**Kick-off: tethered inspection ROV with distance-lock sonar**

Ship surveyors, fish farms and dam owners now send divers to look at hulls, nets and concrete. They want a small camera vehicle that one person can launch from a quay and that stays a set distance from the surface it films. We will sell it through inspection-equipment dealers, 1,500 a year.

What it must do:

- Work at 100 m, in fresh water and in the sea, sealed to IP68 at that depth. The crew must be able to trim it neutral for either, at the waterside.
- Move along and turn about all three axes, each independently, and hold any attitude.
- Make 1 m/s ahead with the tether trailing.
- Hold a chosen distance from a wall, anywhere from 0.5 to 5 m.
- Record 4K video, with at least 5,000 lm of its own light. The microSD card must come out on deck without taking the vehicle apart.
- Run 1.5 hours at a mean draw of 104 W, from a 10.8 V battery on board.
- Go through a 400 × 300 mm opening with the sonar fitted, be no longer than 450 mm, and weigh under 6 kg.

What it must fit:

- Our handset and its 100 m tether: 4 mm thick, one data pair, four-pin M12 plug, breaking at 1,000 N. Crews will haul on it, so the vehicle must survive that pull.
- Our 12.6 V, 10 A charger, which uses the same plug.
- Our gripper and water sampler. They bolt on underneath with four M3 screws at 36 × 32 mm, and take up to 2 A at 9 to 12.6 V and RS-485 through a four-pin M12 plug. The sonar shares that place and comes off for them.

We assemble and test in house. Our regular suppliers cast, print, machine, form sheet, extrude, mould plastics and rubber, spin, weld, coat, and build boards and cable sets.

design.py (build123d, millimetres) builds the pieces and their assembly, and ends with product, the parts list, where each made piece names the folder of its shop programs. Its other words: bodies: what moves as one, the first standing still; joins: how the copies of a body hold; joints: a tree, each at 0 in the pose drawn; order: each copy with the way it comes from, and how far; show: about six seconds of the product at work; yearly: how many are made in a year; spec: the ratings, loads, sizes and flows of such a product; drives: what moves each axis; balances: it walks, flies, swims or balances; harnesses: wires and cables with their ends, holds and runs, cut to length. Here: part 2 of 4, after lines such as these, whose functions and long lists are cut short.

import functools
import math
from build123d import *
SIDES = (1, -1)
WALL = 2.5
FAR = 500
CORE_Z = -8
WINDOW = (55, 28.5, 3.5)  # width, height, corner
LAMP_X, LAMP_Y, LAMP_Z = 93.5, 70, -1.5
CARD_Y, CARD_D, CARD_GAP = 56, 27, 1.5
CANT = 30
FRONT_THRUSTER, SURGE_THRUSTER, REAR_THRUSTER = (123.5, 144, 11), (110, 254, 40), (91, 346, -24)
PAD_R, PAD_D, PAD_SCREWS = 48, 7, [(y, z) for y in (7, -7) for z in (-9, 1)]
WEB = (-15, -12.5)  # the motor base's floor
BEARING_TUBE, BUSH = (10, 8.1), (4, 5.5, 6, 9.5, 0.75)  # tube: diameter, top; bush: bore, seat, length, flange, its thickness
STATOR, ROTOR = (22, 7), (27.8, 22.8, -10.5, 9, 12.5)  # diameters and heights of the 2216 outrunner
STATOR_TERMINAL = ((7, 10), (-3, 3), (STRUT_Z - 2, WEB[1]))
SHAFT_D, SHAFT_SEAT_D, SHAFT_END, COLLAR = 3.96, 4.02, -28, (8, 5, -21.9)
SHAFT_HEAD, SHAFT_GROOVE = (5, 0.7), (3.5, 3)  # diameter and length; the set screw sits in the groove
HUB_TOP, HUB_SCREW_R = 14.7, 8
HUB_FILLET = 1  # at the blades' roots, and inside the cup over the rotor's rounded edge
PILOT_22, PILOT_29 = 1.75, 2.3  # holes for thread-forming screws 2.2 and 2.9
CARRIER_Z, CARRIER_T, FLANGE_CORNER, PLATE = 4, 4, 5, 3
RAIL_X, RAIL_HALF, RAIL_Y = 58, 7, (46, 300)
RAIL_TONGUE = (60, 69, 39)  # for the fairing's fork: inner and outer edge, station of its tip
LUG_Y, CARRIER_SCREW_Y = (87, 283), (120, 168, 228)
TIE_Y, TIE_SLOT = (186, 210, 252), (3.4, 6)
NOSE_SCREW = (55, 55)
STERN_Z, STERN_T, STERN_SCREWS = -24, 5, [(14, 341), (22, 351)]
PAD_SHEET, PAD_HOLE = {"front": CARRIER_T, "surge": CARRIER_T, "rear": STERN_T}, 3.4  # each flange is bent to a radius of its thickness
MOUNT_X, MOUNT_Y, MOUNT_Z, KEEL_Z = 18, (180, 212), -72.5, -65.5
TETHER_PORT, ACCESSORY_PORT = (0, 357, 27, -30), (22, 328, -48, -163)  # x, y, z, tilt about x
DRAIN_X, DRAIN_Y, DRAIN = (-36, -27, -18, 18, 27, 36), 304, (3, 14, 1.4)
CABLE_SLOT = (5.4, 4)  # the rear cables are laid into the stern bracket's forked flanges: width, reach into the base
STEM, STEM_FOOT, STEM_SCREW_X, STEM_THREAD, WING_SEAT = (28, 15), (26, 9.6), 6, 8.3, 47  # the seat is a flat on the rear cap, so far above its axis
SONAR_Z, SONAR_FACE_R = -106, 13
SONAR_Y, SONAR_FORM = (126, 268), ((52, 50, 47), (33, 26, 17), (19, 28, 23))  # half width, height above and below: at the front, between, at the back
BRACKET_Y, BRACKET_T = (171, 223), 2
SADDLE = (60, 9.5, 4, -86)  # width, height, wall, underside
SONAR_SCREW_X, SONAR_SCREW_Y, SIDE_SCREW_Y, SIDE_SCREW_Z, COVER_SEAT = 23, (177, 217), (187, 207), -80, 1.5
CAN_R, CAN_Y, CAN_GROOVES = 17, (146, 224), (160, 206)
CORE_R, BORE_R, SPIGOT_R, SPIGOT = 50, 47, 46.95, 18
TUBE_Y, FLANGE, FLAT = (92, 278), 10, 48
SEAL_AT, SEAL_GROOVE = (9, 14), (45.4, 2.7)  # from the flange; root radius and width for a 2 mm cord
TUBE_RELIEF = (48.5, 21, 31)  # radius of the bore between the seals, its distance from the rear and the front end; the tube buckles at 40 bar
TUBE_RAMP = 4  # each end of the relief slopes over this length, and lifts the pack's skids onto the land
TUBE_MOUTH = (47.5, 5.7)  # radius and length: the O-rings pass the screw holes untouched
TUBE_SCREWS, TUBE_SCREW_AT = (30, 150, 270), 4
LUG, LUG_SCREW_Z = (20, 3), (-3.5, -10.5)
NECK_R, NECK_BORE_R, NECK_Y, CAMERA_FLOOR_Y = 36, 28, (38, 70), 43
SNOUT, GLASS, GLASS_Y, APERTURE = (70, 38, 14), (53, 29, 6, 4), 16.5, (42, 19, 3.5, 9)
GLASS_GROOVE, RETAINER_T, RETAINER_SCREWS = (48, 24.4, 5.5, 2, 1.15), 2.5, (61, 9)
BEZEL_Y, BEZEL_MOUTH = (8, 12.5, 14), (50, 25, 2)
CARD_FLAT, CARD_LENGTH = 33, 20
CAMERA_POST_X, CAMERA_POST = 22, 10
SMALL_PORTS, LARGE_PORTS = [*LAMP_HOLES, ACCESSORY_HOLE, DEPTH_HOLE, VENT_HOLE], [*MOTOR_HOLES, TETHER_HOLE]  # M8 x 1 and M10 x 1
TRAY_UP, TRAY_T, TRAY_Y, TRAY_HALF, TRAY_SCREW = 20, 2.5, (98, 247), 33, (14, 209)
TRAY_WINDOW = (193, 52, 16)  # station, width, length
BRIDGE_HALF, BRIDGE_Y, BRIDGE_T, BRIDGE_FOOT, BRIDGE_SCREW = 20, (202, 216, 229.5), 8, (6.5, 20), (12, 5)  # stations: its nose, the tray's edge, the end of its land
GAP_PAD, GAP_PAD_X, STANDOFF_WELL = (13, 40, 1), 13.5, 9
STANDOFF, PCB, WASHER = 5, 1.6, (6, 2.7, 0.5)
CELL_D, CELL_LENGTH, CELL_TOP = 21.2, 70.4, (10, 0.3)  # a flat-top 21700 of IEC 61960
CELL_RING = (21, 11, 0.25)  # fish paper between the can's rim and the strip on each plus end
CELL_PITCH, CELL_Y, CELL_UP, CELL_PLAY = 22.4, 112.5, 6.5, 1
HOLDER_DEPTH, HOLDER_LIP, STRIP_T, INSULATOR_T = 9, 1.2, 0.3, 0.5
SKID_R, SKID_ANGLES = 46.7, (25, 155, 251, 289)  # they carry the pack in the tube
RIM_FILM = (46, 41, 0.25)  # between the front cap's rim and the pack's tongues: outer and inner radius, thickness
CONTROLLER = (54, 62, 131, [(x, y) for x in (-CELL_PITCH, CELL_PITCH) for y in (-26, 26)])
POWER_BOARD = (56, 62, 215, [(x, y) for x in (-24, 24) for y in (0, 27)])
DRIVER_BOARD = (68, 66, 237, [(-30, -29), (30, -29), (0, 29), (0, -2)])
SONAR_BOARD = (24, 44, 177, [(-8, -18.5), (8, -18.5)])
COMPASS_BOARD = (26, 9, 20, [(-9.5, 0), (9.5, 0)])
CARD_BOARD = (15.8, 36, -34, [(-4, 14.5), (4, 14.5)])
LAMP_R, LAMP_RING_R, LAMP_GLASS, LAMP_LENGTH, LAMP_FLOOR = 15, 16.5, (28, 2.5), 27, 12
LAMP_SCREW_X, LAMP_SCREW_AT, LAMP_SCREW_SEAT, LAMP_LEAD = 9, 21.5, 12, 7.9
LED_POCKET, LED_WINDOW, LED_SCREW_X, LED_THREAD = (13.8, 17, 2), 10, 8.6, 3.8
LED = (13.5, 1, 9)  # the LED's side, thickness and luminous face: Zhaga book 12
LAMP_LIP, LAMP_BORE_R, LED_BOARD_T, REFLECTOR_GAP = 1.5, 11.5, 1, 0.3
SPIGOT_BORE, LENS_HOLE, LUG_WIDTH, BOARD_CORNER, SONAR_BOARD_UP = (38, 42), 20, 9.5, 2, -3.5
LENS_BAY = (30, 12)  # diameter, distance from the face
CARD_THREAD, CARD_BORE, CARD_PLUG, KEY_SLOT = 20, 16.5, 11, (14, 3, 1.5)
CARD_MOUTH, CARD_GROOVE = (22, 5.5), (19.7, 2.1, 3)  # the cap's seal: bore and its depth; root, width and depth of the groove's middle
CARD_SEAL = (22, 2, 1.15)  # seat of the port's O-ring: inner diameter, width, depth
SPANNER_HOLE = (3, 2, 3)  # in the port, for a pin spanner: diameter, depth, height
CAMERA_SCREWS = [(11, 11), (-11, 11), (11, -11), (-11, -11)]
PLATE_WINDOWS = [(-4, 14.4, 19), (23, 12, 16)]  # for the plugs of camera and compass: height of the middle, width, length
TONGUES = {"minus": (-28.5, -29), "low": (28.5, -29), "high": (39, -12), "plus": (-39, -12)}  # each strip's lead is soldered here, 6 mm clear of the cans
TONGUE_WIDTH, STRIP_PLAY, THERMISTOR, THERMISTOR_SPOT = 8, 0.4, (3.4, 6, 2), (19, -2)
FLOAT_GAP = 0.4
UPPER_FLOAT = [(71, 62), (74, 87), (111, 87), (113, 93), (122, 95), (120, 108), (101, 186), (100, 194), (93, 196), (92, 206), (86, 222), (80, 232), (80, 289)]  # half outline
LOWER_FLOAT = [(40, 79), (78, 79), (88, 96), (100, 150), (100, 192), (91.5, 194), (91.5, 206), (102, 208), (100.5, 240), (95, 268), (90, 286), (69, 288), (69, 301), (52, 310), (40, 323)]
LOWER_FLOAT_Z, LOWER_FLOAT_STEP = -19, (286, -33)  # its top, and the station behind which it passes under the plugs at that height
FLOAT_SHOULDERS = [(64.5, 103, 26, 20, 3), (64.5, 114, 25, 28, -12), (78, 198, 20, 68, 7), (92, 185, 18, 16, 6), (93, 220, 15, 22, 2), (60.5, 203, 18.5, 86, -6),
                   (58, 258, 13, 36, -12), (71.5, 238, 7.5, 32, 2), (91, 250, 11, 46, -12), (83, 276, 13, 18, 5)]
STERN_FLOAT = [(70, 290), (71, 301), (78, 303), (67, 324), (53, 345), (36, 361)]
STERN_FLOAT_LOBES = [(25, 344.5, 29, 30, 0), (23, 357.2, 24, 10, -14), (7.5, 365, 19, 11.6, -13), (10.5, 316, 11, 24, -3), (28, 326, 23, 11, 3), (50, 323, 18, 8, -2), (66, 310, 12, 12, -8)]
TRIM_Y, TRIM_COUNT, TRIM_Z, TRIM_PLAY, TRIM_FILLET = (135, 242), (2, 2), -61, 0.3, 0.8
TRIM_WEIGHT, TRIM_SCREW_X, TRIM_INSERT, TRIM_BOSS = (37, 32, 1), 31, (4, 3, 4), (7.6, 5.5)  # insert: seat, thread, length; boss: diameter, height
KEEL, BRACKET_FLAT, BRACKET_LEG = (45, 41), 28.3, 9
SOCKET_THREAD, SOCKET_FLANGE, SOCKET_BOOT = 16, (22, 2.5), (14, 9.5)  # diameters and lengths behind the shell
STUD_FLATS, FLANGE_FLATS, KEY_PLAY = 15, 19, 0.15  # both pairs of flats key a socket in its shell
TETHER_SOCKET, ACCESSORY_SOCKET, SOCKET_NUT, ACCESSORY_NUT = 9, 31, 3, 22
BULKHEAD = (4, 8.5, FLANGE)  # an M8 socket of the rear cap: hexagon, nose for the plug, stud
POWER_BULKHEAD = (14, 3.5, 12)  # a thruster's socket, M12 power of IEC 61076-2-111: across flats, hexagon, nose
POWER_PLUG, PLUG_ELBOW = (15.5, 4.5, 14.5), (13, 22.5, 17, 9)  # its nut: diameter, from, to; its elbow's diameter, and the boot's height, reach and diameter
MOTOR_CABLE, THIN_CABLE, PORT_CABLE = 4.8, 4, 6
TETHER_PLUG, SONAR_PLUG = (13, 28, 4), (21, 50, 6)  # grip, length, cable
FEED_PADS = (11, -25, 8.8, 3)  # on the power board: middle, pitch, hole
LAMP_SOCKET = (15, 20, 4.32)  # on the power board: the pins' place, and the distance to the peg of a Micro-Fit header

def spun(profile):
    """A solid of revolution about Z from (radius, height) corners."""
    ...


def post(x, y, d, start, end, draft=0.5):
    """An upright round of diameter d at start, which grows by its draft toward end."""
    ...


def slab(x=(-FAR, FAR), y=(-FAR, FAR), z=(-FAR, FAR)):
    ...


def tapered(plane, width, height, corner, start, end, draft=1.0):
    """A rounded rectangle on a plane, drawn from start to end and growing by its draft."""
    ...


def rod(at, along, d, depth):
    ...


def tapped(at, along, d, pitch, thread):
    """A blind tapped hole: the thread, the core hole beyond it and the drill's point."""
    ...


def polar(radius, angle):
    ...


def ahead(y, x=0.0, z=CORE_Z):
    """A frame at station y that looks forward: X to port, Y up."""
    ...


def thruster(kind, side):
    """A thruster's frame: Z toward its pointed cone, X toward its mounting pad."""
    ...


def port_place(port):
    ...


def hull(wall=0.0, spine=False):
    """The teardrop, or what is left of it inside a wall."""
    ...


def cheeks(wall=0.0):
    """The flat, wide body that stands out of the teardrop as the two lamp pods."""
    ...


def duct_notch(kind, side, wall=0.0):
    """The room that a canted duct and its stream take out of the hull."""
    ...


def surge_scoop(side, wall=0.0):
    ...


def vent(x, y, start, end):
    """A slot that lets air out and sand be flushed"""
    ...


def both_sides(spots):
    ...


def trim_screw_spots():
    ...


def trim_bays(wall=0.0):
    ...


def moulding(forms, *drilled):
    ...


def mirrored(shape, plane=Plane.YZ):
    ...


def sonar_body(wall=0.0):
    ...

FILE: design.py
@functools.cache
def sonar_float_forms():
    """It fills the top cover round the can, so that the sonar weighs nothing in water"""
    middle, length = Plane((0, sum(BRACKET_Y) / 2, 0)), BRACKET_Y[1] - BRACKET_Y[0] + 2 * WALL + 2
    with BuildPart() as outer:
        add(sonar_body(WALL + 0.4))
        add(tapered(middle, 120, length, 2, SADDLE[3] - WALL, MOUNT_Z, 2), mode=Mode.SUBTRACT)
        add(tapered(Plane((0, (CAN_GROOVES[0] + BRACKET_Y[1] + 4) / 2, 0)), 39.6, BRACKET_Y[1] - CAN_GROOVES[0] + 8, 1, SONAR_Z - 1, MOUNT_Z), mode=Mode.SUBTRACT)
        add([tapered(Plane((x, y, 0)), 14.4, 8.4, 4, SONAR_Z - 1, MOUNT_Z) for x, y in both_sides([(SONAR_SCREW_X - 3, y) for y in SONAR_SCREW_Y])], mode=Mode.SUBTRACT)
    front, back = SONAR_Y[0] - 20, SONAR_Y[1] + 20
    rooms = [(SONAR_FACE_R + 0.5, front), (SONAR_FACE_R + 0.5, CAN_Y[0] - 8.5), (CAN_R + 0.5, CAN_Y[0] - 4.5), (CAN_R + 0.5, CAN_Y[1]), (9, CAN_Y[1] + 4), (9, CAN_Y[1] + 11), (5, CAN_Y[1] + 16), (5, back)]
    return outer.part, slab(z=(-FAR, SONAR_Z)).fuse(ahead(0, 0, SONAR_Z).location * spun([(0, -front), *[(r, -y) for r, y in rooms], (0, -back)]))


def make_sonar_float():
    return moulding(sonar_float_forms())


@functools.cache
def sonar_can_profile():
    """Outside and inside corners; the mouth lies at 0."""
    length = CAN_Y[1] - CAN_Y[0]
    grooves = [(r, CAN_Y[0] - y + z) for y in CAN_GROOVES for r, z in ((CAN_R, 1), (CAN_R - 0.8, 1), (CAN_R - 0.8, -1), (CAN_R, -1))]
    return [(CAN_R, 0), *grooves, (CAN_R, 1 - length), (CAN_R - 1, -length)], [(15, 0), (14.5, -1), (14.5, 7 - length), (5, 7 - length), (5, -length)]


def bored(profile):
    outside, inside = profile
    return spun([*outside, *inside[::-1]])


def make_sonar_can():
    return bored(sonar_can_profile())


def side_screw_holes(d):
    return [rod((-50, y, SIDE_SCREW_Z), (1, 0, 0), d, 100) for y in SIDE_SCREW_Y]


def make_sonar_saddle():
    width, height, wall, under = SADDLE
    with BuildPart() as saddle:
        with BuildSketch(ahead(BRACKET_Y[1], 0, under)):
            Rectangle(width, height, align=(Align.CENTER, Align.MIN))
            with Locations((0, wall)):
                Rectangle(width - 2 * wall, height, align=(Align.CENTER, Align.MIN), mode=Mode.SUBTRACT)
        extrude(amount=BRACKET_Y[1] - BRACKET_Y[0])
        add(side_screw_holes(3) + [rod((x, y, under), (0, 0, 1), 3, wall) for x, y in both_sides([(SONAR_SCREW_X, y) for y in SONAR_SCREW_Y])], mode=Mode.SUBTRACT)
    return saddle.part


# ================================================================ chassis
def bent_tab(x, z, y, angle, length, thickness=CARRIER_T, radius=CARRIER_T, way=-1, corner=0.0):
    """A flange that leaves a level sheet (underside z) at x toward +X, between the stations y, and bends down (way -1) or up."""
    centre = z - radius if way < 0 else z + thickness + radius
    cos, sin = polar(1, angle)

    def spot(r, turn, run=0.0):
        up, out = polar(r, turn)
        return x + out + run * cos, centre - way * (up - run * sin)

    with BuildPart() as tab:
        with BuildSketch(ahead(y[1], 0, 0)):
            with BuildLine():
                inner, outer = radius, radius + thickness
                for r in (inner, outer):
                    ThreePointArc(spot(r, 0), spot(r, angle / 2), spot(r, angle))
                Line(spot(inner, 0), spot(outer, 0))
                Polyline(spot(inner, angle), spot(inner, angle, length), spot(outer, angle, length), spot(outer, angle))
            make_face()
        extrude(amount=y[1] - y[0])
        if corner:
            fillet(tab.faces().sort_by(Axis((0, 0, 0), (cos, 0, way * sin)))[-1].edges().sort_by(SortBy.LENGTH)[:2], corner)
    return tab.part


def pad_tab(kind):
    """The flange under a port duct's pad: where its bend begins, its angle, its run to the pad's middle, its length and its stations."""
    pad = (thruster(kind, 1) * Pos(PAD_R, 0, 0)).position
    angle, way, centre, beyond, span = {
        "front": (90 - CANT, -1, CARRIER_Z - CARRIER_T, 14.5, (-12, 12)),
        "surge": (CANT, -1, CARRIER_Z - CARRIER_T, 12, (-14.5, 9.5)),
        "rear": (90 - CANT, 1, STERN_Z + 2 * STERN_T, 5.6, (-18, 11.5)),
    }[kind]
    cos, sin = polar(1, angle)
    drop = way * (pad.Z - centre)
    start = pad.X - (cos * drop + 2 * PAD_SHEET[kind]) / sin
    run = cos * (pad.X - start) + sin * drop
    return start, angle, run, run + beyond, (pad.Y + span[0], pad.Y + span[1])


def pad_holes(kind):
    return [thruster(kind, 1) * rod((PAD_R - 1, y, z), (1, 0, 0), PAD_HOLE, PAD_SHEET[kind] + 2) for y, z in PAD_SCREWS]


def carrier_plan(front_end, surge_end, corner=0.0):
    """The port carrier from above, with its two flanges cut off at those distances."""
    inner, outer = RAIL_X - RAIL_HALF, RAIL_X + RAIL_HALF - 1
    arm, front, surge = (LAMP_Y + LAMP_SCREW_AT - 5.2, LAMP_Y + LAMP_LENGTH + 4), pad_tab("front")[4], pad_tab("surge")[4]
    near, far, tip = RAIL_TONGUE
    edge = [p for (a, b), end in ((arm, LAMP_X + LAMP_SCREW_X + 5), (front, front_end), (surge, surge_end)) for p in ((outer, a), (end, a), (end, b), (outer, b))]
    with BuildSketch() as plan:
        Polygon((inner - 1, RAIL_Y[0]), (near, RAIL_Y[0]), (near, tip), (far, tip), (far, arm[0]), *edge[1:], (outer, RAIL_Y[1]), (inner, RAIL_Y[1]), (inner, 76), align=None)
        if corner:
            fillet([v for v in plan.vertices() if v.X > outer + 1 and v.Y > front[0] - 1], corner)
        fillet([v for v in plan.vertices() if v.Y in (tip, RAIL_Y[1]) or v.X < inner - 0.5 or v.X > LAMP_X + 11 and v.Y < front[0]], 2)
        with Locations([(RAIL_X, y) for y in LUG_Y + CARRIER_SCREW_Y]):
            Circle(2.25, mode=Mode.SUBTRACT)
        with Locations([(RAIL_X, y) for y in TIE_Y]):
            RectangleRounded(*TIE_SLOT, 1.5, mode=Mode.SUBTRACT)
    return plan.sketch


def carrier_threads():
    """Tapped holes for the nose and the lamp."""
    return [NOSE_SCREW, *[(LAMP_X + side * LAMP_SCREW_X, LAMP_Y + LAMP_SCREW_AT) for side in SIDES]]


@functools.cache
def make_port_carrier():
    with BuildPart() as carrier:
        extrude(Pos(0, 0, CARRIER_Z) * carrier_plan(pad_tab("front")[0], pad_tab("surge")[0]), amount=CARRIER_T)
        for kind in ("front", "surge"):
            start, angle, _, length, span = pad_tab(kind)
            add(bent_tab(start, CARRIER_Z, span, angle, length, corner=FLANGE_CORNER))
            add(pad_holes(kind), mode=Mode.SUBTRACT)
        add([rod((x, y, CARRIER_Z), (0, 0, 1), 3, CARRIER_T) for x, y in carrier_threads()], mode=Mode.SUBTRACT)
    return carrier.part


def make_starboard_carrier():
    return mirrored(make_port_carrier())


def stern_bracket_plan(end, corner=0.0):
    start, *_, span = pad_tab("rear")
    with BuildSketch() as plan:
        with Locations((0, sum(span) / 2)):
            Rectangle(2 * end, span[1] - span[0])
        if corner:
            fillet(plan.vertices(), corner)
        with Locations(both_sides([(end, REAR_THRUSTER[1])])):
            SlotOverall(2 * (end - start + CABLE_SLOT[1]), CABLE_SLOT[0], mode=Mode.SUBTRACT)
    return plan.sketch


def make_stern_bracket():
    """Each bend yields at 19 N m, which is 190 N on the far rim of its duct."""
    start, angle, _, length, span = pad_tab("rear")
    slot = [REAR_THRUSTER[1] + end * CABLE_SLOT[0] / 2 for end in (-1, 1)]
    with BuildPart() as bracket:
        extrude(Pos(0, 0, STERN_Z) * stern_bracket_plan(start), amount=STERN_T)
        add(bent_tab(start, STERN_Z, span, angle, length, STERN_T, STERN_T, 1, FLANGE_CORNER))
        add([slab((start, FAR), slot), *pad_holes("rear"), *[rod((x, y, STERN_Z), (0, 0, 1), PAD_HOLE, STERN_T) for x, y in STERN_SCREWS]], mode=Mode.SUBTRACT)
        split(bisect_by=Plane.YZ)
        mirror(about=Plane.YZ)
    return bracket.part


def mount_plan(width, length, hole):
    """A plate with the belly mount's four holes."""
    with BuildSketch() as plan:
        with Locations((0, sum(BRACKET_Y) / 2)):
            Rectangle(width, length)
        with Locations(both_sides([(MOUNT_X, y) for y in MOUNT_Y])):
            Circle(hole / 2, mode=Mode.SUBTRACT)
    return plan.sketch


def keel_plan():
    with BuildSketch() as plan:
        with Locations((0, sum(MOUNT_Y) / 2)):
            RectangleRounded(*KEEL, 4)
    return plan.sketch


def keel_threads():
    return both_sides([(MOUNT_X, y) for y in MOUNT_Y])


def make_keel_plate():
    with BuildPart() as plate:
        extrude(keel_plan(), amount=PLATE)
        add([rod((x, y, 0), (0, 0, 1), 3, PLATE) for x, y in keel_threads()], mode=Mode.SUBTRACT)
    return plate.part


def trim_weight_plan():
    """One screw clamps a stack; the bay's walls keep it from turning."""
    with BuildSketch() as plan:
        with Locations(((TRIM_WEIGHT[0] + TRIM_PLAY) / 2 - TRIM_SCREW_X, 0)):
            RectangleRounded(*TRIM_WEIGHT[:2], 3)
        Circle(1.7, mode=Mode.SUBTRACT)
    return plan.sketch


def make_trim_weight():
    with BuildPart() as weight:
        extrude(trim_weight_plan(), amount=TRIM_WEIGHT[2])
    return weight.part


def make_sonar_bracket():
    with BuildPart() as bracket:
        add(bent_tab(BRACKET_FLAT, MOUNT_Z - BRACKET_T, BRACKET_Y, 90, BRACKET_LEG, BRACKET_T, BRACKET_T))
        mirror(about=Plane.YZ)
        extrude(Pos(0, 0, MOUNT_Z - BRACKET_T) * mount_plan(2 * BRACKET_FLAT, BRACKET_Y[1] - BRACKET_Y[0], 3.4), amount=BRACKET_T)
        add(side_screw_holes(3.4), mode=Mode.SUBTRACT)
    return bracket.part


def make_housing_lug():
    """A slice of angle: X runs outboard under the carrier, Y down the cap's flat."""
    leg, wall = LUG
    with BuildPart() as lug:
        with BuildSketch():
            Polygon((0, 0), (leg, 0), (leg, wall), (wall, wall), (wall, leg), (0, leg), align=None)
        extrude(amount=LUG_WIDTH / 2, both=True)
        add([rod((RAIL_X - FLAT, 0, 0), (0, 1, 0), 4.5, wall), *[rod((0, CARRIER_Z - z, 0), (1, 0, 0), 3.4, wall) for z in LUG_SCREW_Z]], mode=Mode.SUBTRACT)
    return lug.part


def float_blank(plan, foot, way, middle=165, taper=0.975, cheeked=False):
    """The hull's inside above or below foot, within a drafted outline."""
    outline = [*plan, *[(-x, y) for x, y in plan[::-1]]]
    with BuildPart() as blank:
        for z, share in ((foot - way, 1), (foot + 60 * way, taper)):
            with BuildSketch(Plane.XY.offset(z)):
                Polygon(*[(x * share, middle + (y - middle) * share) for x, y in outline], align=None)
        loft(ruled=True)
        add(hull(WALL + FLOAT_GAP).fuse(cheeks(WALL + FLOAT_GAP)) if cheeked else hull(WALL + FLOAT_GAP), mode=Mode.INTERSECT)
    return blank.part


def core_room(foot, way):
    """The core, with a ring of room for the heads of the tube's screws at each end."""
    neck, tube, heads, (front, back) = NECK_R + 1, CORE_R + 0.6, CORE_R + 2, TUBE_Y
    corners = [(0, 30), (neck, 30), (neck, NECK_Y[1] - 1), (heads, front - FLANGE), (heads, front + 8), (tube, front + 9), (tube, back - 9), (heads, back - 8), (heads, 300), (0, 310)]
    return (ahead(0).location * spun([(r, -y) for r, y in corners])).fuse(slab(z=(foot, -way * FAR)))


@functools.cache
def upper_float_forms():
    foot = CARRIER_Z + CARRIER_T
    with BuildPart() as outer:
        add(float_blank(UPPER_FLOAT, foot, 1, cheeked=True))
        add([surge_scoop(side, WALL + FLOAT_GAP) for side in SIDES], mode=Mode.SUBTRACT)
        add([duct_notch("front", side, 0.5) for side in SIDES], mode=Mode.SUBTRACT)
        add([tapered(Plane((x, y, 0)), 12.2, 12.2, 5.5, foot - 1, 60) for x, y in both_sides([(RAIL_X, y) for y in LUG_Y + CARRIER_SCREW_Y])], mode=Mode.SUBTRACT)
        add([tapered(Plane((0, y, 0)), 46, 36, 8, foot, 60) for y in TUBE_Y], mode=Mode.SUBTRACT)  # air passes from these along the spine to its vent
    return outer.part, core_room(foot, 1).fuse(*[tapered(Plane((x, y, foot)), 26, 7, 1, 4, -1, 3) for x, y in both_sides([(RAIL_X, y) for y in TIE_Y])])


@functools.cache
def lower_float_forms():
    shoulders = [tapered(Plane((side * x, y, 0)), width, length, 3, LOWER_FLOAT_Z - 1, top, -1.5) for x, y, width, length, top in FLOAT_SHOULDERS for side in SIDES]
    step, low = LOWER_FLOAT_STEP
    with BuildPart() as outer:
        add([float_blank(LOWER_FLOAT, LOWER_FLOAT_Z, -1), *shoulders])
        add([duct_notch("front", side, 0.5) for side in SIDES], mode=Mode.SUBTRACT)
        add([tapered(Plane((side * 87, FRONT_THRUSTER[1], 0)), 56, 27, 3, 0, -80) for side in SIDES], mode=Mode.SUBTRACT)
        windows = [(70, 46, 96), (200, 30, 50), (280, 30, 54), (step + 20, 72, 76), (TRIM_Y[0] - 8, 40, 55), (TRIM_Y[1], 40, 55)]  # where the foam would be too thin
        add([tapered(Plane((0, y, 0)), width, length, 8, 0, -80) for y, width, length in windows], mode=Mode.SUBTRACT)
        add([*trim_bays(WALL + FLOAT_GAP), *[post(x, y, TRIM_BOSS[0] + 1, -40, TRIM_Z, 1) for x, y in trim_screw_spots()]], mode=Mode.SUBTRACT)
        add(tapered(Plane((0, sum(MOUNT_Y) / 2, 0)), KEEL[0] + 1, KEEL[1] + 1, 3, KEEL_Z + PLATE, -80), mode=Mode.SUBTRACT)
    return outer.part, core_room(LOWER_FLOAT_Z, -1).fuse(tapered(Plane((0, step + 30, 0)), 260, 58, 1, low, 0, 5)).cut(*shoulders)


@functools.cache
def stern_float_forms():
    """It arches over the plugs behind the rear cap; two chimneys let air up to the drains."""
    foot = CARRIER_Z + CARRIER_T
    lobes = [tapered(Plane((side * x, y, 0)), width, length, min(width, length) / 3, foot + 1, under, -1.5) for x, y, width, length, under in STERN_FLOAT_LOBES for side in SIDES]
    with BuildPart() as outer:
        add([float_blank(STERN_FLOAT, foot, 1, TETHER_PORT[1] - 30, 0.96), *lobes])
        add([tapered(Plane((0, TETHER_PORT[1], 0)), 28, 50, 9, foot - 1, 60), *[vent(x, DRAIN_Y, foot - 1, 60) for x in DRAIN_X[2:4]]], mode=Mode.SUBTRACT)
    spans = [(0, 294, 50, 17, 29.5), (0, 317, 9, 44, 27), *[(side * 29, 302, 22, 36, 17.5) for side in SIDES]]
    arches = [tapered(Plane((x, y, 0)), width, length, 3, top, foot - 1, 4) for x, y, width, length, top in spans]
    return outer.part, slab(z=(-FAR, foot)).fuse(*arches).cut(*lobes)


def make_stern_float():
    return moulding(stern_float_forms())


def make_upper_float():
    return moulding(upper_float_forms())


def make_lower_float():
    return moulding(lower_float_forms())


# ================================================================ pressure core
def spigot(way):
    """A cap's spigot with its two O-ring grooves, from the flange (at 0) to its tip."""
    root, width = SEAL_GROOVE
    grooves = [(r, at + z * width / 2) for at in SEAL_AT for r, z in ((SPIGOT_R, -1), (root, -1), (root, 1), (SPIGOT_R, 1))]
    return [(r, way * z) for r, z in [(CORE_R, 0), (SPIGOT_R, 0), *grooves, (SPIGOT_R, SPIGOT - 1.2), (SPIGOT_R - 0.6, SPIGOT)]]


def front_cap_profile():
    face, shoulder, neck, floor = (TUBE_Y[0] - y for y in (GLASS_Y, *NECK_Y, CAMERA_FLOOR_Y))
    outside = [*spigot(-1)[::-1], (CORE_R, FLANGE), (NECK_R, neck), (NECK_R, face)]
    inside = [(SPIGOT_BORE[1], -SPIGOT), (SPIGOT_BORE[1], -10), (SPIGOT_BORE[0], -7), (SPIGOT_BORE[0], FLANGE + 4), (NECK_BORE_R, neck + 1), (NECK_BORE_R, floor)]
    bay, step = LENS_BAY[0] / 2, face - LENS_BAY[1]
    return outside, [*inside, (bay, floor), (bay, step), (LENS_HOLE / 2, step), (LENS_HOLE / 2, face)]


def rear_cap_profile():
    return [*spigot(1)[::-1], (CORE_R, -3), (CORE_R - 1.6, -FLANGE)], [(SPIGOT_BORE[1], SPIGOT), (SPIGOT_BORE[1], 10), (SPIGOT_BORE[0], 7), (SPIGOT_BORE[0], 0), (0, 0), (0, -FLANGE)]


def tube_profile():
    length = TUBE_Y[1] - TUBE_Y[0]
    r, *lands = TUBE_RELIEF
    mouth, depth = TUBE_MOUTH
    rear, front = ([(mouth + 0.3, 0), (mouth, 0.8), (mouth, depth), (BORE_R, depth + 1.5), (BORE_R, land - TUBE_RAMP / 2), (r, land + TUBE_RAMP / 2)] for land in lands)
    return [(CORE_R, 0), (CORE_R, length)], [*rear, *[(radius, length - z) for radius, z in front[::-1]]]


def cap_cuts(way):
    """What both caps share: flats and holes for the lugs, holes for the tube's screws."""
    cuts = [tapped((*polar(SPIGOT_R, a), way * TUBE_SCREW_AT), (*polar(-1, a), 0), 3, 0.5, 6) for a in TUBE_SCREWS]
    for side in SIDES:
        cuts += [slab(x=(side * FLAT, side * FAR)), *[tapped((side * FLAT, z - CORE_Z, -way * FLANGE / 2), (-side, 0, 0), 3, 0.5, 6) for z in LUG_SCREW_Z]]
    return cuts


def retainer_spots():
    return [(x * RETAINER_SCREWS[0] / 2, y * RETAINER_SCREWS[1] / 2) for x in SIDES for y in SIDES]


def make_front_cap():
    face, shoulder, card = (TUBE_Y[0] - y for y in (GLASS_Y, NECK_Y[0], CARD_Y))
    length, height, corner, width, depth = GLASS_GROOVE
    with BuildPart() as cap:
        add(bored(front_cap_profile()))
        with BuildSketch(Plane.XY.offset(face)):
            Circle(CORE_R)
            RectangleRounded(*SNOUT, mode=Mode.SUBTRACT)
        extrude(amount=shoulder - face, mode=Mode.SUBTRACT)
        with BuildSketch(Plane.XY.offset(face)):
            RectangleRounded(GLASS[0] + 0.4, GLASS[1] + 0.4, GLASS[2])
        extrude(amount=-GLASS[3], mode=Mode.SUBTRACT)
        with BuildSketch(Plane.XY.offset(face)):
            RectangleRounded(*APERTURE[:3])
        extrude(amount=-APERTURE[3], mode=Mode.SUBTRACT)
        with BuildSketch(Plane.XY.offset(face - GLASS[3])):
            RectangleRounded(length + width, height + width, corner + width / 2)
            RectangleRounded(length - width, height - width, corner - width / 2, mode=Mode.SUBTRACT)
        extrude(amount=-depth, mode=Mode.SUBTRACT)
        add([tapped((x, y, face), (0, 0, -1), 2.5, 0.45, 6.5) for x, y in retainer_spots()], mode=Mode.SUBTRACT)
        add([tapped((side * CAMERA_POST_X, 0, TUBE_Y[0] - CAMERA_FLOOR_Y), (0, 0, 1), 3, 0.5, 7) for side in SIDES], mode=Mode.SUBTRACT)
        add(slab(y=(-FAR, -CARD_FLAT), z=(card - 14, FAR)), mode=Mode.SUBTRACT)
        with Locations(Plane((0, -CARD_FLAT, card), z_dir=(0, 1, 0))):
            add([rod((0, 0, 0), (0, 0, 1), CARD_THREAD, 12), sleeve(CARD_SEAL[0] + 2 * CARD_SEAL[1], CARD_SEAL[0], 0, CARD_SEAL[2])], mode=Mode.SUBTRACT)
        add(cap_cuts(-1), mode=Mode.SUBTRACT)
    return cap.part


def make_rear_cap():
    with BuildPart() as cap:
        add(bored(rear_cap_profile()))
        add([*cap_cuts(1), slab(y=(WING_SEAT, FAR))], mode=Mode.SUBTRACT)
        with Locations(SMALL_PORTS):
            Hole(4, FLANGE)
        with Locations(LARGE_PORTS):
            Hole(5, FLANGE)
        for side in SIDES:
            add([tapped((side * STEM_SCREW_X, WING_SEAT, -FLANGE / 2), (0, -1, 0), 4, 0.7, STEM_THREAD), tapped((side * BRIDGE_SCREW[0], BRIDGE_SCREW[1], 0), (0, 0, -1), 3, 0.5, 7)], mode=Mode.SUBTRACT)
    return cap.part


def make_pressure_tube():
    with BuildPart() as tube:
        add(bored(tube_profile()))
        add([rod((0, 0, z), (*polar(1, a), 0), 3.2, 60) for a in TUBE_SCREWS for z in (TUBE_SCREW_AT, TUBE_Y[1] - TUBE_Y[0] - TUBE_SCREW_AT)], mode=Mode.SUBTRACT)
    return tube.part


def retainer_plan():
    with BuildSketch() as plan:
        RectangleRounded(*SNOUT)
        RectangleRounded(APERTURE[0] + 2, APERTURE[1] + 2, 1.5, mode=Mode.SUBTRACT)
    return plan.sketch


def make_window_retainer():
    with BuildPart() as retainer:
        extrude(retainer_plan(), amount=RETAINER_T)
        with Locations([(x, y, RETAINER_T) for x, y in retainer_spots()]):
            CounterSinkHole(1.35, 2.8, counter_sink_angle=90)
    return retainer.part


def bezel_forms():
    front, collar = BEZEL_Y[2] - BEZEL_Y[0], BEZEL_Y[2] - BEZEL_Y[1]
    width, height, corner = WINDOW
    with BuildPart() as outer:
        add([tapered(Plane.XY, width + 3.6, height + 3.6, corner + 3, 0, collar, -1), tapered(Plane.XY, width - 0.3, height - 0.3, corner, 0, front, -1)])
        with BuildSketch():
            RectangleRounded(APERTURE[0] + 4.5, APERTURE[1] + 3, 1.5)
        with BuildSketch(Plane.XY.offset(front)):
            RectangleRounded(*BEZEL_MOUTH)
        loft(ruled=True, mode=Mode.SUBTRACT)
    return outer.part, slab(z=(-FAR, 0))


def make_window_bezel():
    return moulding(bezel_forms())


def card_port_profile():
    r, thread, bore, mouth, land = CARD_D / 2, CARD_THREAD / 2, CARD_BORE / 2, CARD_MOUTH[0] / 2, CARD_LENGTH - CARD_MOUTH[1]
    tapped_to = CARD_LENGTH - CARD_PLUG - 2
    outside = [(thread - 0.7, -5), (thread, -4.3), (thread, -1.5), (thread - 0.7, -1.5), (thread - 0.7, 0), (r, 0), (r, CARD_LENGTH)]
    inside = [(bore, -5), (bore, tapped_to - 3), (thread - 0.5, tapped_to - 3), (thread - 0.5, tapped_to), (thread, tapped_to), (thread, land), (mouth, land), (mouth, CARD_LENGTH - 1.4), (mouth + 0.5, CARD_LENGTH)]
    return outside, inside


def make_card_port():
    d, depth, height = SPANNER_HOLE
    with BuildPart() as port:
        add(bored(card_port_profile()))
        with Locations([Plane((side * CARD_D / 2, 0, height), z_dir=(-side, 0, 0)) for side in SIDES]):
            add(spun([(0, -1), (d / 2, -1), (d / 2, depth), (0, depth + 0.3 * d)]), mode=Mode.SUBTRACT)
    return port.part


def card_cap_profile():
    """A hollow plug over the card; its O-ring stays in its groove, and keeps the sea off the thread."""
    r, thread, bore, land, (root, width, at) = CARD_D / 2 + 1, CARD_THREAD / 2, CARD_BORE / 2, CARD_MOUTH[0] / 2 - 0.06, CARD_GROOVE
    step = 0.5 - CARD_MOUTH[1]
    stud = [(thread - 0.7, -CARD_PLUG), (thread, 0.7 - CARD_PLUG), (thread, step - 1.5), (thread - 0.7, step - 1.5), (thread - 0.7, step)]
    groove = [(radius, end * width / 2 - at) for radius, end in ((land, -1), (root / 2, -1), (root / 2, 1), (land, 1))]
    return [*stud, (land, step), *groove, (land, 0), (r, 0), (r, 2), (r - 0.5, 2.5)], [(bore + 0.5, -CARD_PLUG), (bore, 1 - CARD_PLUG), (bore, 0), (0, 0), (0, 2.5)]


def make_card_cap():
    with BuildPart() as cap:
        add(bored(card_cap_profile()))
        with BuildSketch(Plane.XY.offset(2.5)):
            SlotOverall(*KEY_SLOT[:2])  # for the key
        extrude(amount=-KEY_SLOT[2], mode=Mode.SUBTRACT)
    return cap.part


def camera_plate_plan():
    with BuildSketch() as plan:
        Circle(NECK_BORE_R - 0.5)
        for up, width, length in PLATE_WINDOWS:
            with Locations((0, up)):
                RectangleRounded(width, length, 2, mode=Mode.SUBTRACT)
        with Locations([(side * CAMERA_POST_X, 0) for side in SIDES] + CAMERA_SCREWS):
            Circle(1.7, mode=Mode.SUBTRACT)
    return plan.sketch


def make_camera_plate():
    with BuildPart() as plate:
        extrude(camera_plate_plan(), amount=TRAY_T)
        add([rod((x, up, 0), (0, 0, 1), 2.5, TRAY_T) for board in (COMPASS_BOARD, CARD_BOARD) for x, up in standoff_spots(board)], mode=Mode.SUBTRACT)
    return plate.part


def standoff_spots(board):
    return [(x, board[2] + y) for x, y in board[3]]


def holder_screw_spots():
    inset = HOLDER_DEPTH / 2 - HOLDER_LIP
    return both_sides([(CELL_PITCH, y) for y in (CELL_Y + inset, CELL_Y + CELL_LENGTH - inset)])

def tray_plan():
    """The tray from above; its end forks round the heat bridge."""
    (front, back), fork, root = TRAY_Y, BRIDGE_HALF + 0.3, BRIDGE_Y[1] - 0.5
    half = [(TRAY_HALF - 4, front), (TRAY_HALF + 1, CELL_Y), (TRAY_HALF + 1, back - 22), (TRAY_HALF - 5, back), (fork, back), (fork, root)]
    with BuildSketch() as plan:
        Polygon(*half, *[(-x, y) for x, y in half[::-1]], align=None)
        fillet([v for v in plan.vertices() if v.Y != root], 2)
        with Locations((0, TRAY_WINDOW[0])):
            RectangleRounded(*TRAY_WINDOW[1:], 3, mode=Mode.SUBTRACT)  # for the battery's plug and the drivers' feed
        with Locations((0, CELL_Y + CELL_LENGTH / 2 - 5)):
            RectangleRounded(2 * CELL_PITCH - 16, CELL_LENGTH - 6, 5, mode=Mode.SUBTRACT)  # less weight high up
        with Locations(holder_screw_spots()[:2]):
            Circle(1.25, mode=Mode.SUBTRACT)
        with Locations(holder_screw_spots()[2:]):
            SlotCenterToCenter(CELL_PLAY, 2.5, rotation=90, mode=Mode.SUBTRACT)  # cells differ in length
        with Locations(both_sides([TRAY_SCREW])):
            Circle(1.7, mode=Mode.SUBTRACT)
    return plan.sketch


def tray_threads():
    return [*standoff_spots(CONTROLLER), *standoff_spots(POWER_BOARD), *standoff_spots(DRIVER_BOARD)[:2]]


def make_tray():
    with BuildPart() as tray:
        extrude(tray_plan(), amount=TRAY_T)
        add([rod((x, y, 0), (0, 0, 1), 2.5, TRAY_T) for x, y in tray_threads()], mode=Mode.SUBTRACT)
    return tray.part


def bridge_section():
    """Stations and heights of the extrusion."""
    (nose, edge, land), (wall, drop), cap = BRIDGE_Y, BRIDGE_FOOT, TUBE_Y[1]
    top, under = TRAY_T + STANDOFF - GAP_PAD[2], GAP_PAD[2] - STANDOFF
    return [(nose, TRAY_T), (edge, TRAY_T), (edge, under), (cap - wall, under), (cap - wall, -drop), (cap, -drop), (cap, under + BRIDGE_T), (land, under + BRIDGE_T), (land, top), (nose, top)]


def make_heat_bridge():
    """It carries the tray, and leads the drivers' 8 W and the power board's 9 W into the wetted rear cap with a fall of about 14 K."""
    with BuildPart() as bridge:
        with BuildSketch(Plane.YZ):
            Polygon(*bridge_section(), align=None)
        extrude(amount=BRIDGE_HALF, both=True)
        add([rod((x, y, TRAY_T), (0, 0, 1), 3, STANDOFF) for x, y in both_sides([TRAY_SCREW])], mode=Mode.SUBTRACT)
        add([rod((x, TUBE_Y[1], up - TRAY_UP), (0, -1, 0), 3.4, BRIDGE_FOOT[0]) for x, up in both_sides([BRIDGE_SCREW])], mode=Mode.SUBTRACT)
        for x, y in standoff_spots(DRIVER_BOARD)[2:]:
            add([rod((x, y, 0), (0, 0, -1), STANDOFF_WELL, STANDOFF), rod((x, y, 0), (0, 0, 1), 2.5, BRIDGE_T)], mode=Mode.SUBTRACT)
    return bridge.part


def cell_groups():
    """Three cells in parallel to each group: low, to port, to starboard, in the order of their voltages."""
    p, drop = CELL_PITCH, CELL_PITCH * math.sin(math.radians(60))
    flanks = [[(side * p / 2, CELL_UP), (side * 1.5 * p, CELL_UP), (side * p, CELL_UP - drop)] for side in SIDES]
    return [[(0, CELL_UP - drop), (p / 2, CELL_UP - 2 * drop), (-p / 2, CELL_UP - 2 * drop)], *flanks]


def cell_holder_forms():
    cells, r = sum(cell_groups(), []), CELL_D / 2
    with BuildPart() as outer:
        add([post(x, y, CELL_D + 2.6, 0, HOLDER_DEPTH, 0.6) for x, y in cells])
        add([tapered(Plane((side * CELL_PITCH, TRAY_UP - 4.5, 0)), 6, 8.9, 0.5, 0, HOLDER_DEPTH, 0.55) for side in SIDES])
        add([Rot(0, 0, a) * tapered(Plane((SKID_R - 4, 0, 0)), 8, 2.4, 1, 0, HOLDER_DEPTH, 0.6) for a in SKID_ANGLES])
        with BuildSketch():  # the lips are open where a strip lies on the cells' ends
            add([strip_plan(which, STRIP_PLAY) for which in TONGUES])
            mirror(about=Plane.YZ)
        extrude(amount=HOLDER_LIP, dir=(0, 0, 1), mode=Mode.SUBTRACT)
    pockets = [Pos(x, y) * spun([(0, 0), (8, 0), (8, HOLDER_LIP), (r + 0.05, HOLDER_LIP), (r + 0.13, HOLDER_DEPTH), (0, HOLDER_DEPTH)]) for x, y in cells]
    return outer.part, slab(z=(HOLDER_DEPTH, FAR)).fuse(*pockets)


def make_cell_holder():
    return moulding(cell_holder_forms(), *[rod((side * CELL_PITCH, TRAY_UP + 1, HOLDER_DEPTH / 2), (0, -1, 0), PILOT_22, 8.6) for side in SIDES])


def strip_plan(which, more=0.0):
    """A cell strip seen from ahead; its tongue reaches into a gap beside the cells, so that no soldering heats them."""
    low, port, starboard = cell_groups()
    groups, links, root = {
        "minus": ([low], [], low[2]),
        "low": ([low, port], [(low[0], port[2], 13)], low[1]),
        "high": ([port, starboard], [(port[0], starboard[0], 13)], port[2]),
        "plus": ([starboard], [], starboard[2]),
    }[which]
    with BuildSketch() as plan:
        for cells in groups:
            with BuildSketch() as pad:
                make_face(Wire.make_polygon(cells).edges())
                offset(amount=7 + more)
        for a, b, width in [*links, (root, TONGUES[which], TONGUE_WIDTH)]:
            SlotCenterPoint(((a[0] + b[0]) / 2, (a[1] + b[1]) / 2), b, width + 2 * more)
    return plan.sketch


def cell_strip(which):
    with BuildPart() as strip:
        extrude(strip_plan(which), amount=STRIP_T, dir=(0, 0, 1))
    return strip.part


def make_minus_strip():
    return cell_strip("minus")


def make_low_link_strip():
    return cell_strip("low")


def make_high_link_strip():
    return cell_strip("high")


def make_plus_strip():
    return cell_strip("plus")


def insulator_plan():
    """One covers the strips at each end of the pack; the tongues lie in its notches, the thermistor in its hole."""
    with BuildSketch() as plan:
        Circle(SKID_R - 0.7)
        split(bisect_by=Plane.XZ.offset(1 - TRAY_UP))
        with Locations(THERMISTOR_SPOT):
            Circle(5.5, mode=Mode.SUBTRACT)
        with Locations([Vector(tongue) * 1.1 for tongue in TONGUES.values()]):
            Circle(TONGUE_WIDTH, mode=Mode.SUBTRACT)
    return plan.sketch


def make_pack_insulator():
    with BuildPart() as film:
        extrude(insulator_plan(), amount=INSULATOR_T, dir=(0, 0, 1))
    return film.part


def rim_film_plan():
    """It covers the front cap's rim below the tray, where two live tongues face it."""
    with BuildSketch() as plan:
        Circle(RIM_FILM[0])
        split(bisect_by=Plane.XZ.offset(1 - TRAY_UP))
        Circle(RIM_FILM[1], mode=Mode.SUBTRACT)
    return plan.sketch


def make_rim_film():
    with BuildPart() as film:
        extrude(rim_film_plan(), amount=RIM_FILM[2], dir=(0, 0, 1))
    return film.part


def bare_board(board, hole=2.7):
    with BuildPart() as part:
        with BuildSketch():
            RectangleRounded(board[0], board[1], BOARD_CORNER)
            with Locations(board[3]):
                Circle(hole / 2, mode=Mode.SUBTRACT)
        extrude(amount=PCB)
    return part.part


def make_controller_board():
    return bare_board(CONTROLLER)


def make_power_board():
    x, y, pitch, d = FEED_PADS
    with BuildPart() as board:
        add(bare_board(POWER_BOARD))
        with Locations((x, y)), GridLocations(pitch, 0, 2, 1):
            Hole(d / 2)
        with Locations(both_sides([(LAMP_SOCKET[0], sum(LAMP_SOCKET[1:]))])):
            Hole(1.5)
    return board.part


def make_driver_board():
    return bare_board(DRIVER_BOARD)


def make_compass_board():
    return bare_board(COMPASS_BOARD)


def make_card_board():
    return bare_board(CARD_BOARD)


def make_sonar_board():
    return bare_board(SONAR_BOARD, 2.2)


# ================================================================ lamps
def lamp_body_profile():
    face = -LAMP_LIP - LAMP_GLASS[1]
    outside = [(12.5, face), (12.5, face - 1.15), (LAMP_R - 0.6, face - 1.15), (LAMP_R, face - 1.75), (LAMP_R, -11), (LAMP_R - 0.7, -11), (LAMP_R - 0.7, -13), (LAMP_R, -13), (LAMP_R, 0.5 - LAMP_LENGTH), (LAMP_R - 0.5, -LAMP_LENGTH)]
    return outside, [(LAMP_BORE_R, face), (LAMP_BORE_R, -LAMP_FLOOR), (0, -LAMP_FLOOR), (0, -LAMP_LENGTH)]


def make_lamp_body():
    flat = CARRIER_Z - LAMP_Z
    with BuildPart() as lamp:
        add(bored(lamp_body_profile()))
        add(slab(y=(flat, FAR), z=(-FAR, 5.5 - LAMP_SCREW_AT)), mode=Mode.SUBTRACT)
        for side in SIDES:
            seat = (side * LAMP_SCREW_X, flat - LAMP_SCREW_SEAT, -LAMP_SCREW_AT)
            add([rod(seat, (0, 1, 0), 3.4, LAMP_SCREW_SEAT), rod(seat, (0, -1, 0), 6, LAMP_R), tapped((side * LED_SCREW_X, 0, -LAMP_FLOOR), (0, 0, -1), 2, 0.4, LED_THREAD)], mode=Mode.SUBTRACT)
        with BuildSketch(Plane.XY.offset(-LAMP_FLOOR)):
            RectangleRounded(*LED_POCKET)
        extrude(amount=-LED[1], mode=Mode.SUBTRACT)
        add([rod((0, -LAMP_LEAD, -LAMP_LENGTH), (0, 0, 1), d, depth) for d, depth in ((8, 10), (7, LAMP_LENGTH - LAMP_FLOOR))], mode=Mode.SUBTRACT)
    return lamp.part


def lamp_ring_profile():
    glass_r, seat = LAMP_GLASS[0] / 2 + 0.1, -LAMP_LIP - 2
    return [(LAMP_RING_R - 0.5, 0), (LAMP_RING_R, -0.5), (LAMP_RING_R, -11)], [(12.6, 0), (12.6, -LAMP_LIP), (glass_r, -LAMP_LIP), (glass_r, seat), (LAMP_R, seat), (LAMP_R, -11)]


def make_lamp_ring():
    return bored(lamp_ring_profile())


def reflector_profile():
    height, r = LAMP_FLOOR - LED_BOARD_T - REFLECTOR_GAP - LAMP_LIP - LAMP_GLASS[1], LAMP_BORE_R - 0.05
    return [(r, height), (r, 2.6), (8.2, 2.6), (6.4, 0.8), (6.4, 0)], [(r - 0.5, height), (5.25, 1), (5.25, 0)]


def make_reflector():
    return bored(reflector_profile())


def make_led_board():
    with BuildPart() as board:
        Cylinder(LAMP_BORE_R - 0.2, LED_BOARD_T, align=(Align.CENTER, Align.CENTER, Align.MIN))
        Hole(LED_WINDOW / 2)
        with Locations(both_sides([(LED_SCREW_X, 0)])):
            Hole(1.1)
    return board.part


# ================================================================ bought parts
def hexagon(flats, start, end):
    with BuildPart() as part:
        with BuildSketch(Plane.XY.offset(start)):
            RegularPolygon(flats / 2, 6, major_radius=False)
        extrude(amount=end - start)
    return part.part


@functools.cache
def screw(name):
    """A standard screw by its name, such as "ISO7380 M3x8"."""
    kind, size = name.split()
    d, length = (float(v) for v in size.lstrip("M").split("x"))
    r = d / 2
    tip = [(0.1 * d, -length), (r, 0.8 * d - length)] if kind == "TAPPING" else [(0.38 * d, -length), (r, 0.12 * d - length)]
    head = {
        "TAPPING": [(r, 0), (0.95 * d, 0), (0.95 * d, 0.48 * d), (0.62 * d, 0.83 * d)],
        "ISO7045": [(r, 0), (d, 0), (d, 0.36 * d), (0.6 * d, 0.8 * d)],
        "ISO7380": [(r, 0), (0.95 * d, 0), (0.95 * d, 0.08 * d), (0.8 * d, 0.3 * d), (0.42 * d, 0.55 * d)],
        "ISO4762": [(r, 0), (0.88 * d, 0), (0.88 * d, 0.9 * d), (0.79 * d, d)],
        "ISO10642": [(r, -0.62 * d), (1.12 * d, 0)],
        "ISO4026": [(r, 0)],
    }[kind]
    top = head[-1][1]
    with BuildPart() as part:
        add(spun([(0, -length), *tip, *head, (0, top)]))
        if kind in ("TAPPING", "ISO7045"):
            with Locations((0, 0, top)):
                Box(d, 0.22 * d, 0.9 * d, mode=Mode.SUBTRACT)
                Box(0.22 * d, d, 0.9 * d, mode=Mode.SUBTRACT)
        else:
            add(hexagon((0.5 if kind == "ISO4026" else 0.66) * d, top - 0.4 * d, top), mode=Mode.SUBTRACT)
    return part.part


def sleeve(outside, inside, start, end):
    return spun([(inside / 2, start), (outside / 2, start), (outside / 2, end), (inside / 2, end)])


def o_ring(bore, cord):
    with BuildPart() as ring:
        Torus((bore + cord) / 2, cord / 2)
    return ring.part


def unit(solids, holes=()):
    with BuildPart() as part:
        add(solids)
        if holes:
            add(holes, mode=Mode.SUBTRACT)
    return part.part


def make_window_seal():
    length, height, corner, width, depth = GLASS_GROOVE
    return unit(tapered(Plane.XY, length + 1.5, height + 1.5, corner + 0.75, 0, 1.45, 0), [tapered(Plane.XY, length - 0.9, height - 0.9, corner - 0.45, -1, 2, 0)])


def make_window_glass():
    return tapered(Plane.XY, *GLASS[:3], 0, GLASS[3], 0)


def make_bush():
    bore, seat, length, flange, thick = BUSH
    return spun([(bore / 2, thick - length), (seat / 2 - 0.3, thick - length), (seat / 2, thick + 0.5 - length), (seat / 2, 0), (flange / 2, 0), (flange / 2, thick), (bore / 2, thick)])


def make_stator():
    """Nine wound teeth under epoxy, with a terminal block that passes through the motor base."""
    with BuildPart() as stator:
        add([sleeve(STATOR[0], BEARING_TUBE[0] + 0.05, WEB[1], STATOR[1]), slab(*STATOR_TERMINAL)])
        with Locations((0, 0, STATOR[1])), PolarLocations(STATOR[0] / 2, 9, 20):
            Box(5, 1.6, 34, mode=Mode.SUBTRACT)
    return stator.part


def make_rotor():
    """A steel bell with twelve magnets."""
    outside, inside, skirt, roof, top = ROTOR
    with BuildPart() as rotor:
        add(sleeve(outside, inside, skirt, roof))
        with PolarLocations(inside / 2, 12):
            Box(2.8, 1.2, 40, mode=Mode.SUBTRACT)
        add(sleeve(outside, BUSH[0], roof, top))
        fillet(rotor.edges().group_by(Axis.Z)[-1].sort_by(SortBy.RADIUS)[-1], HUB_FILLET)
        with Locations((0, HUB_SCREW_R, top), (0, -HUB_SCREW_R, top)):
            Hole(1.25, top - roof)
    return rotor.part


def shaft_profile():
    r, seat, head, root, (roof, top) = SHAFT_D / 2, SHAFT_SEAT_D / 2, SHAFT_HEAD[0] / 2, SHAFT_GROOVE[0] / 2, ROTOR[3:]
    groove = [(radius, COLLAR[2] - COLLAR[1] / 2 + end * SHAFT_GROOVE[1] / 2) for radius, end in ((r, -1), (root, -1), (root, 1), (r, 1))]
    crown = top + SHAFT_HEAD[1]
    return [(r - 0.4, SHAFT_END), (r, SHAFT_END + 0.4), *groove, (r, roof), (seat, roof + 0.3), (seat, top), (head, top), (head, crown)], [(0, SHAFT_END), (0, crown)]


def make_motor_shaft():
    return bored(shaft_profile())


def make_collar():
    return unit(sleeve(COLLAR[0], BUSH[0], -COLLAR[1], 0), [rod((0, 0, -COLLAR[1] / 2), (-1, 0, 0), 2.5, 5)])


def standoff(d, pitch, flats, length, depth):
    """A male-female hexagon standoff with a stud 6 long."""
    r, neck, corner, edge = d / 2, d / 2 - 0.65 * pitch, 0.59 * flats, 0.08 * flats
    with BuildPart() as part:
        add(spun([(0, 0), (corner - edge, 0), (corner, edge), (corner, length - edge), (corner - edge, length), (r, length), (r, length - depth), (0, length - depth)]))
        add(Rot(0, 0, 30) * hexagon(flats, 0, length), mode=Mode.INTERSECT)
        add(spun([(0, -6), (r - 0.6 * pitch, -6), (r, 0.6 * pitch - 6), (r, -1.5 * pitch), (neck, -1.5 * pitch), (neck, 0), (0, 0)]))
    return part.part


def gland(thread, flats, bore, length):
    """A compression gland, whose nut squeezes a rubber sleeve onto the cable's jacket."""
    return unit([hexagon(flats, 0, 4), hexagon(flats - 1, 5, 9), rod((0, 0, -length), (0, 0, 1), thread, length + 5)], [rod((0, 0, -10), (0, 0, 1), bore, 30)])


def make_fine_penetrator():
    """A sealed M8 socket on an M8 x 1 stud; its solid pins are moulded in, so that no water creeps along a cut cable into the core."""
    body, nose, stud = BULKHEAD
    return unit([hexagon(11, 0, body), rod((0, 0, -stud), (0, 0, 1), 8, stud), rod((0, 0, 0), (0, 0, 1), 10, nose)], [rod((0, 0, nose), (0, 0, -1), 8, 7)])


def make_depth_sensor():
    return unit([hexagon(11, 0, 6), rod((0, 0, 0), (0, 0, -1), 8, FLANGE)], [rod((0, 0, 4), (0, 0, 1), 3.4, 3)])


def make_vent_plug():
    return unit([hexagon(11, 0, 4), rod((0, 0, 0), (0, 0, 1), 10, 13), rod((0, 0, 0), (0, 0, -1), 8, 8)], [rod((0, 0, -8), (0, 0, 1), 4.5, 10), rod((-6, 0, 9), (1, 0, 0), 3.5, 12)])


def make_camera():
    """Lens, sensor and recorder."""
    body, lens = CAMERA_POST - 1, CAMERA_FLOOR_Y + CAMERA_POST - GLASS_Y - GLASS[3] - 1
    barrel = spun([(0, body), (7, body), (7, lens - 8), (9, lens - 7), (9, lens - 2), (6.5, lens - 2), (4, lens - 0.6), (0, lens)])
    return unit([slab((-15, 15), (-15, 15), (0, body)), barrel], [rod((x, y, 0), (0, 0, 1), 3, 5.5) for x, y in CAMERA_SCREWS])


def make_cell():
    return unit([rod((0, 0, 0), (0, 0, 1), CELL_D, CELL_LENGTH - CELL_TOP[1]), rod((0, 0, CELL_LENGTH), (0, 0, -1), *CELL_TOP)])


def make_cell_ring():
    shoulder = CELL_LENGTH - CELL_TOP[1]
    return sleeve(*CELL_RING[:2], shoulder, shoulder + CELL_RING[2])


def make_thermistor():
    return tapered(Plane.XY, *THERMISTOR[:2], 1.2, 0, THERMISTOR[2], -10)


def make_thermal_pad():
    width, length, thick = GAP_PAD
    return unit(slab((-width / 2, width / 2), (-length / 2, length / 2), (0, thick)))


def make_led():
    side, thick, face = LED
    return unit([slab((-side / 2, side / 2), (-side / 2, side / 2), (0, thick)), rod((0, 0, thick), (0, 0, 1), face, 0.6)])


def socket(length, nut):
    """A sealed M12 x 1 socket, moulded onto its cable; it goes through the shell from inside, and has two flats each on stud and flange."""
    flange, thick = SOCKET_FLANGE
    behind = [rod((0, 0, -PLATE), (0, 0, -1), flange, thick), rod((0, 0, -PLATE - thick), (0, 0, -1), *SOCKET_BOOT)]
    flats = [slab(x=(side * across / 2, side * FAR), z=(start, FAR)) for across, start in ((STUD_FLATS, -PLATE), (FLANGE_FLATS, -FAR)) for side in SIDES]
    return unit([*behind, rod((0, 0, -PLATE), (0, 0, 1), SOCKET_THREAD, PLATE + nut + 1), rod((0, 0, 0), (0, 0, 1), 14.5, length)], [rod((0, 0, length), (0, 0, -1), 12, 7.6), *flats])


def make_tether_socket():
    return socket(TETHER_SOCKET, SOCKET_NUT)


def make_accessory_socket():
    return socket(ACCESSORY_SOCKET, ACCESSORY_NUT)


def plug(grip, length, bore):
    neck = [(r, grip + (length - grip) * k / 5 + z) for k in range(1, 5) for top in [7 - (6 - bore / 2) * k / 6] for r, z in ((top, -0.5), (top - 0.6, -0.5), (top - 0.6, 0.5), (top - 0.1, 0.5))]
    return spun([(0, -6), (6, -6), (6, 0), (8.8, 0), (8.8, 3), (8.2, 4), (8.2, grip - 1), (7, grip), *neck, (bore / 2 + 1.6, length), (0, length)])


def make_transducer():
    """A potted piezo disc with a spigot for the can and a tongue for the board."""
    nose = CAN_Y[0] - SONAR_Y[0] - 1
    body = spun([(0, -7), (14.45, -7), (14.45, 0), (CAN_R, 0), (CAN_R, 4), (SONAR_FACE_R, 8), (SONAR_FACE_R, nose - 0.6), (SONAR_FACE_R - 0.6, nose), (0, nose)])
    return unit([body, slab((-11, 11), (SONAR_BOARD_UP - 4, SONAR_BOARD_UP), (-16, -6))], [rod((x, 0, CAN_Y[0] - y), (0, -1, 0), 2, 12) for x, y in standoff_spots(SONAR_BOARD)])


def make_insert():
    return sleeve(5, 4, -6, 0)


def make_trim_insert():
    return sleeve(*TRIM_INSERT[:2], -TRIM_INSERT[2], 0)


def make_cap_seal():
    return o_ring(90.5, 2)


def make_card_seal():
    return o_ring(CARD_SEAL[0], 1.5)


def make_card_cap_seal():
    return o_ring(19.5, 1.5)


def make_camera_post():
    return standoff(3, 0.5, 5.5, CAMERA_POST, 6)


def make_penetrator():
    """A sealed M12 power socket on an M10 x 1 stud, with solid pins moulded in."""
    flats, body, nose = POWER_BULKHEAD
    return unit([hexagon(flats, 0, body), rod((0, 0, -FLANGE), (0, 0, 1), 10, FLANGE), rod((0, 0, 0), (0, 0, 1), 12, nose)], [rod((0, 0, nose), (0, 0, -1), 8.4, 9)])


def make_thruster_plug():
    """An angled plug, whose coupling nut turns on it; its cable leaves along X."""
    (nut, start, end), (body, height, reach, boot), nose = POWER_PLUG, PLUG_ELBOW, POWER_BULKHEAD[2]
    top = height + body / 2 - 1
    with BuildPart() as part:
        add(spun([(0, start), (4.1, start), (4.1, nose), (6, nose), (6, start), (nut / 2, start), (nut / 2, end), (body / 2, end), (body / 2, top - 2), (body / 2 - 2, top), (0, top)]))
        add(Plane((0, 0, height), z_dir=(1, 0, 0)).location * spun([(0, 0), (boot / 2 + 0.5, 0), (boot / 2 - 0.5, reach), (0, reach)]))
    return part.part


def make_lamp_gland():
    return gland(8, 11, THIN_CABLE + 0.2, 8)


def make_tether_gland():
    return gland(10, 13, PORT_CABLE + 0.2, 8)


def make_standoff():
    return standoff(2.5, 0.45, 5, STANDOFF, 3.5)


def make_board_washer():
    return sleeve(*WASHER[:2], 0, WASHER[2])


def make_lamp_glass():
    return unit(rod((0, 0, 0), (0, 0, 1), *LAMP_GLASS))


def make_lamp_seal():
    return o_ring(25, 1.5)


def make_tether_plug():
    return plug(*TETHER_PLUG)


def make_sonar_plug():
    return plug(*SONAR_PLUG)


def make_socket_nut():
    return unit(hexagon(19, 0, SOCKET_NUT), [rod((0, 0, 0), (0, 0, 1), SOCKET_THREAD, SOCKET_NUT)])


def make_accessory_nut():
    return unit([rod((0, 0, 0), (0, 0, 1), 18.8, ACCESSORY_NUT / 2), hexagon(19, ACCESSORY_NUT / 2, ACCESSORY_NUT)], [rod((0, 0, 0), (0, 0, 1), SOCKET_THREAD, ACCESSORY_NUT)])


def make_sonar_gland():
    return gland(10, 14, SONAR_PLUG[2] + 0.2, 7)


# ================================================================ where each copy sits, in the hull's frame
FLIP, ABOUT = Rot(180, 0, 0), Rot(0, 180, 0)
SIDE_NAME = {1: "port", -1: "starboard"}
THRUSTERS = [(kind, side) for kind in ("front", "surge", "rear") for side in SIDES]
AXES = [f"{kind} {SIDE_NAME[side]}" for kind, side in THRUSTERS]
PODS = [thruster(*row) for row in THRUSTERS]
ROTORS = [pod * Rot(0, 0, -30 * side) for pod, (_, side) in zip(PODS, THRUSTERS)]
LAMPS = [ahead(LAMP_Y, side * LAMP_X, LAMP_Z).location for side in SIDES]
FRONT_CAP, REAR_CAP = (ahead(y).location for y in TUBE_Y)
CARD = Pos(0, CARD_Y, CORE_Z - CARD_FLAT) * FLIP
CAMERA = ahead(CAMERA_FLOOR_Y + CAMERA_POST).location
COMPASS, CARD_READER = CAMERA * Pos(0, COMPASS_BOARD[2], STANDOFF + PCB) * ABOUT, CAMERA * Pos(0, CARD_BOARD[2], -TRAY_T) * ABOUT
CELLS = [ahead(CELL_Y + CELL_LENGTH, x, CORE_Z + up).location * turn for cells, turn in zip(cell_groups(), (Location(), Pos(0, 0, CELL_LENGTH) * FLIP, Location())) for x, up in cells]
PACK_BACK = CELL_Y + CELL_LENGTH + STRIP_T
CAN = ahead(CAN_Y[0], 0, SONAR_Z).location
TETHER, ACCESSORY = port_place(TETHER_PORT), port_place(ACCESSORY_PORT)
TRAY_Z = CORE_Z + TRAY_UP
DECK_Z = TRAY_Z + TRAY_T + STANDOFF
HOME = [Location()]


def facing(at, way):
    return Plane(at, z_dir=way).location


def each(frames, *spots):
    return [frame * spot for frame in frames for spot in spots]


def level(spots, z, turn=Location()):
    return [Pos(x, y, z) * turn for x, y in spots]


def in_rear_cap(*holes):
    return each([REAR_CAP], *level(holes, -FLANGE, FLIP))
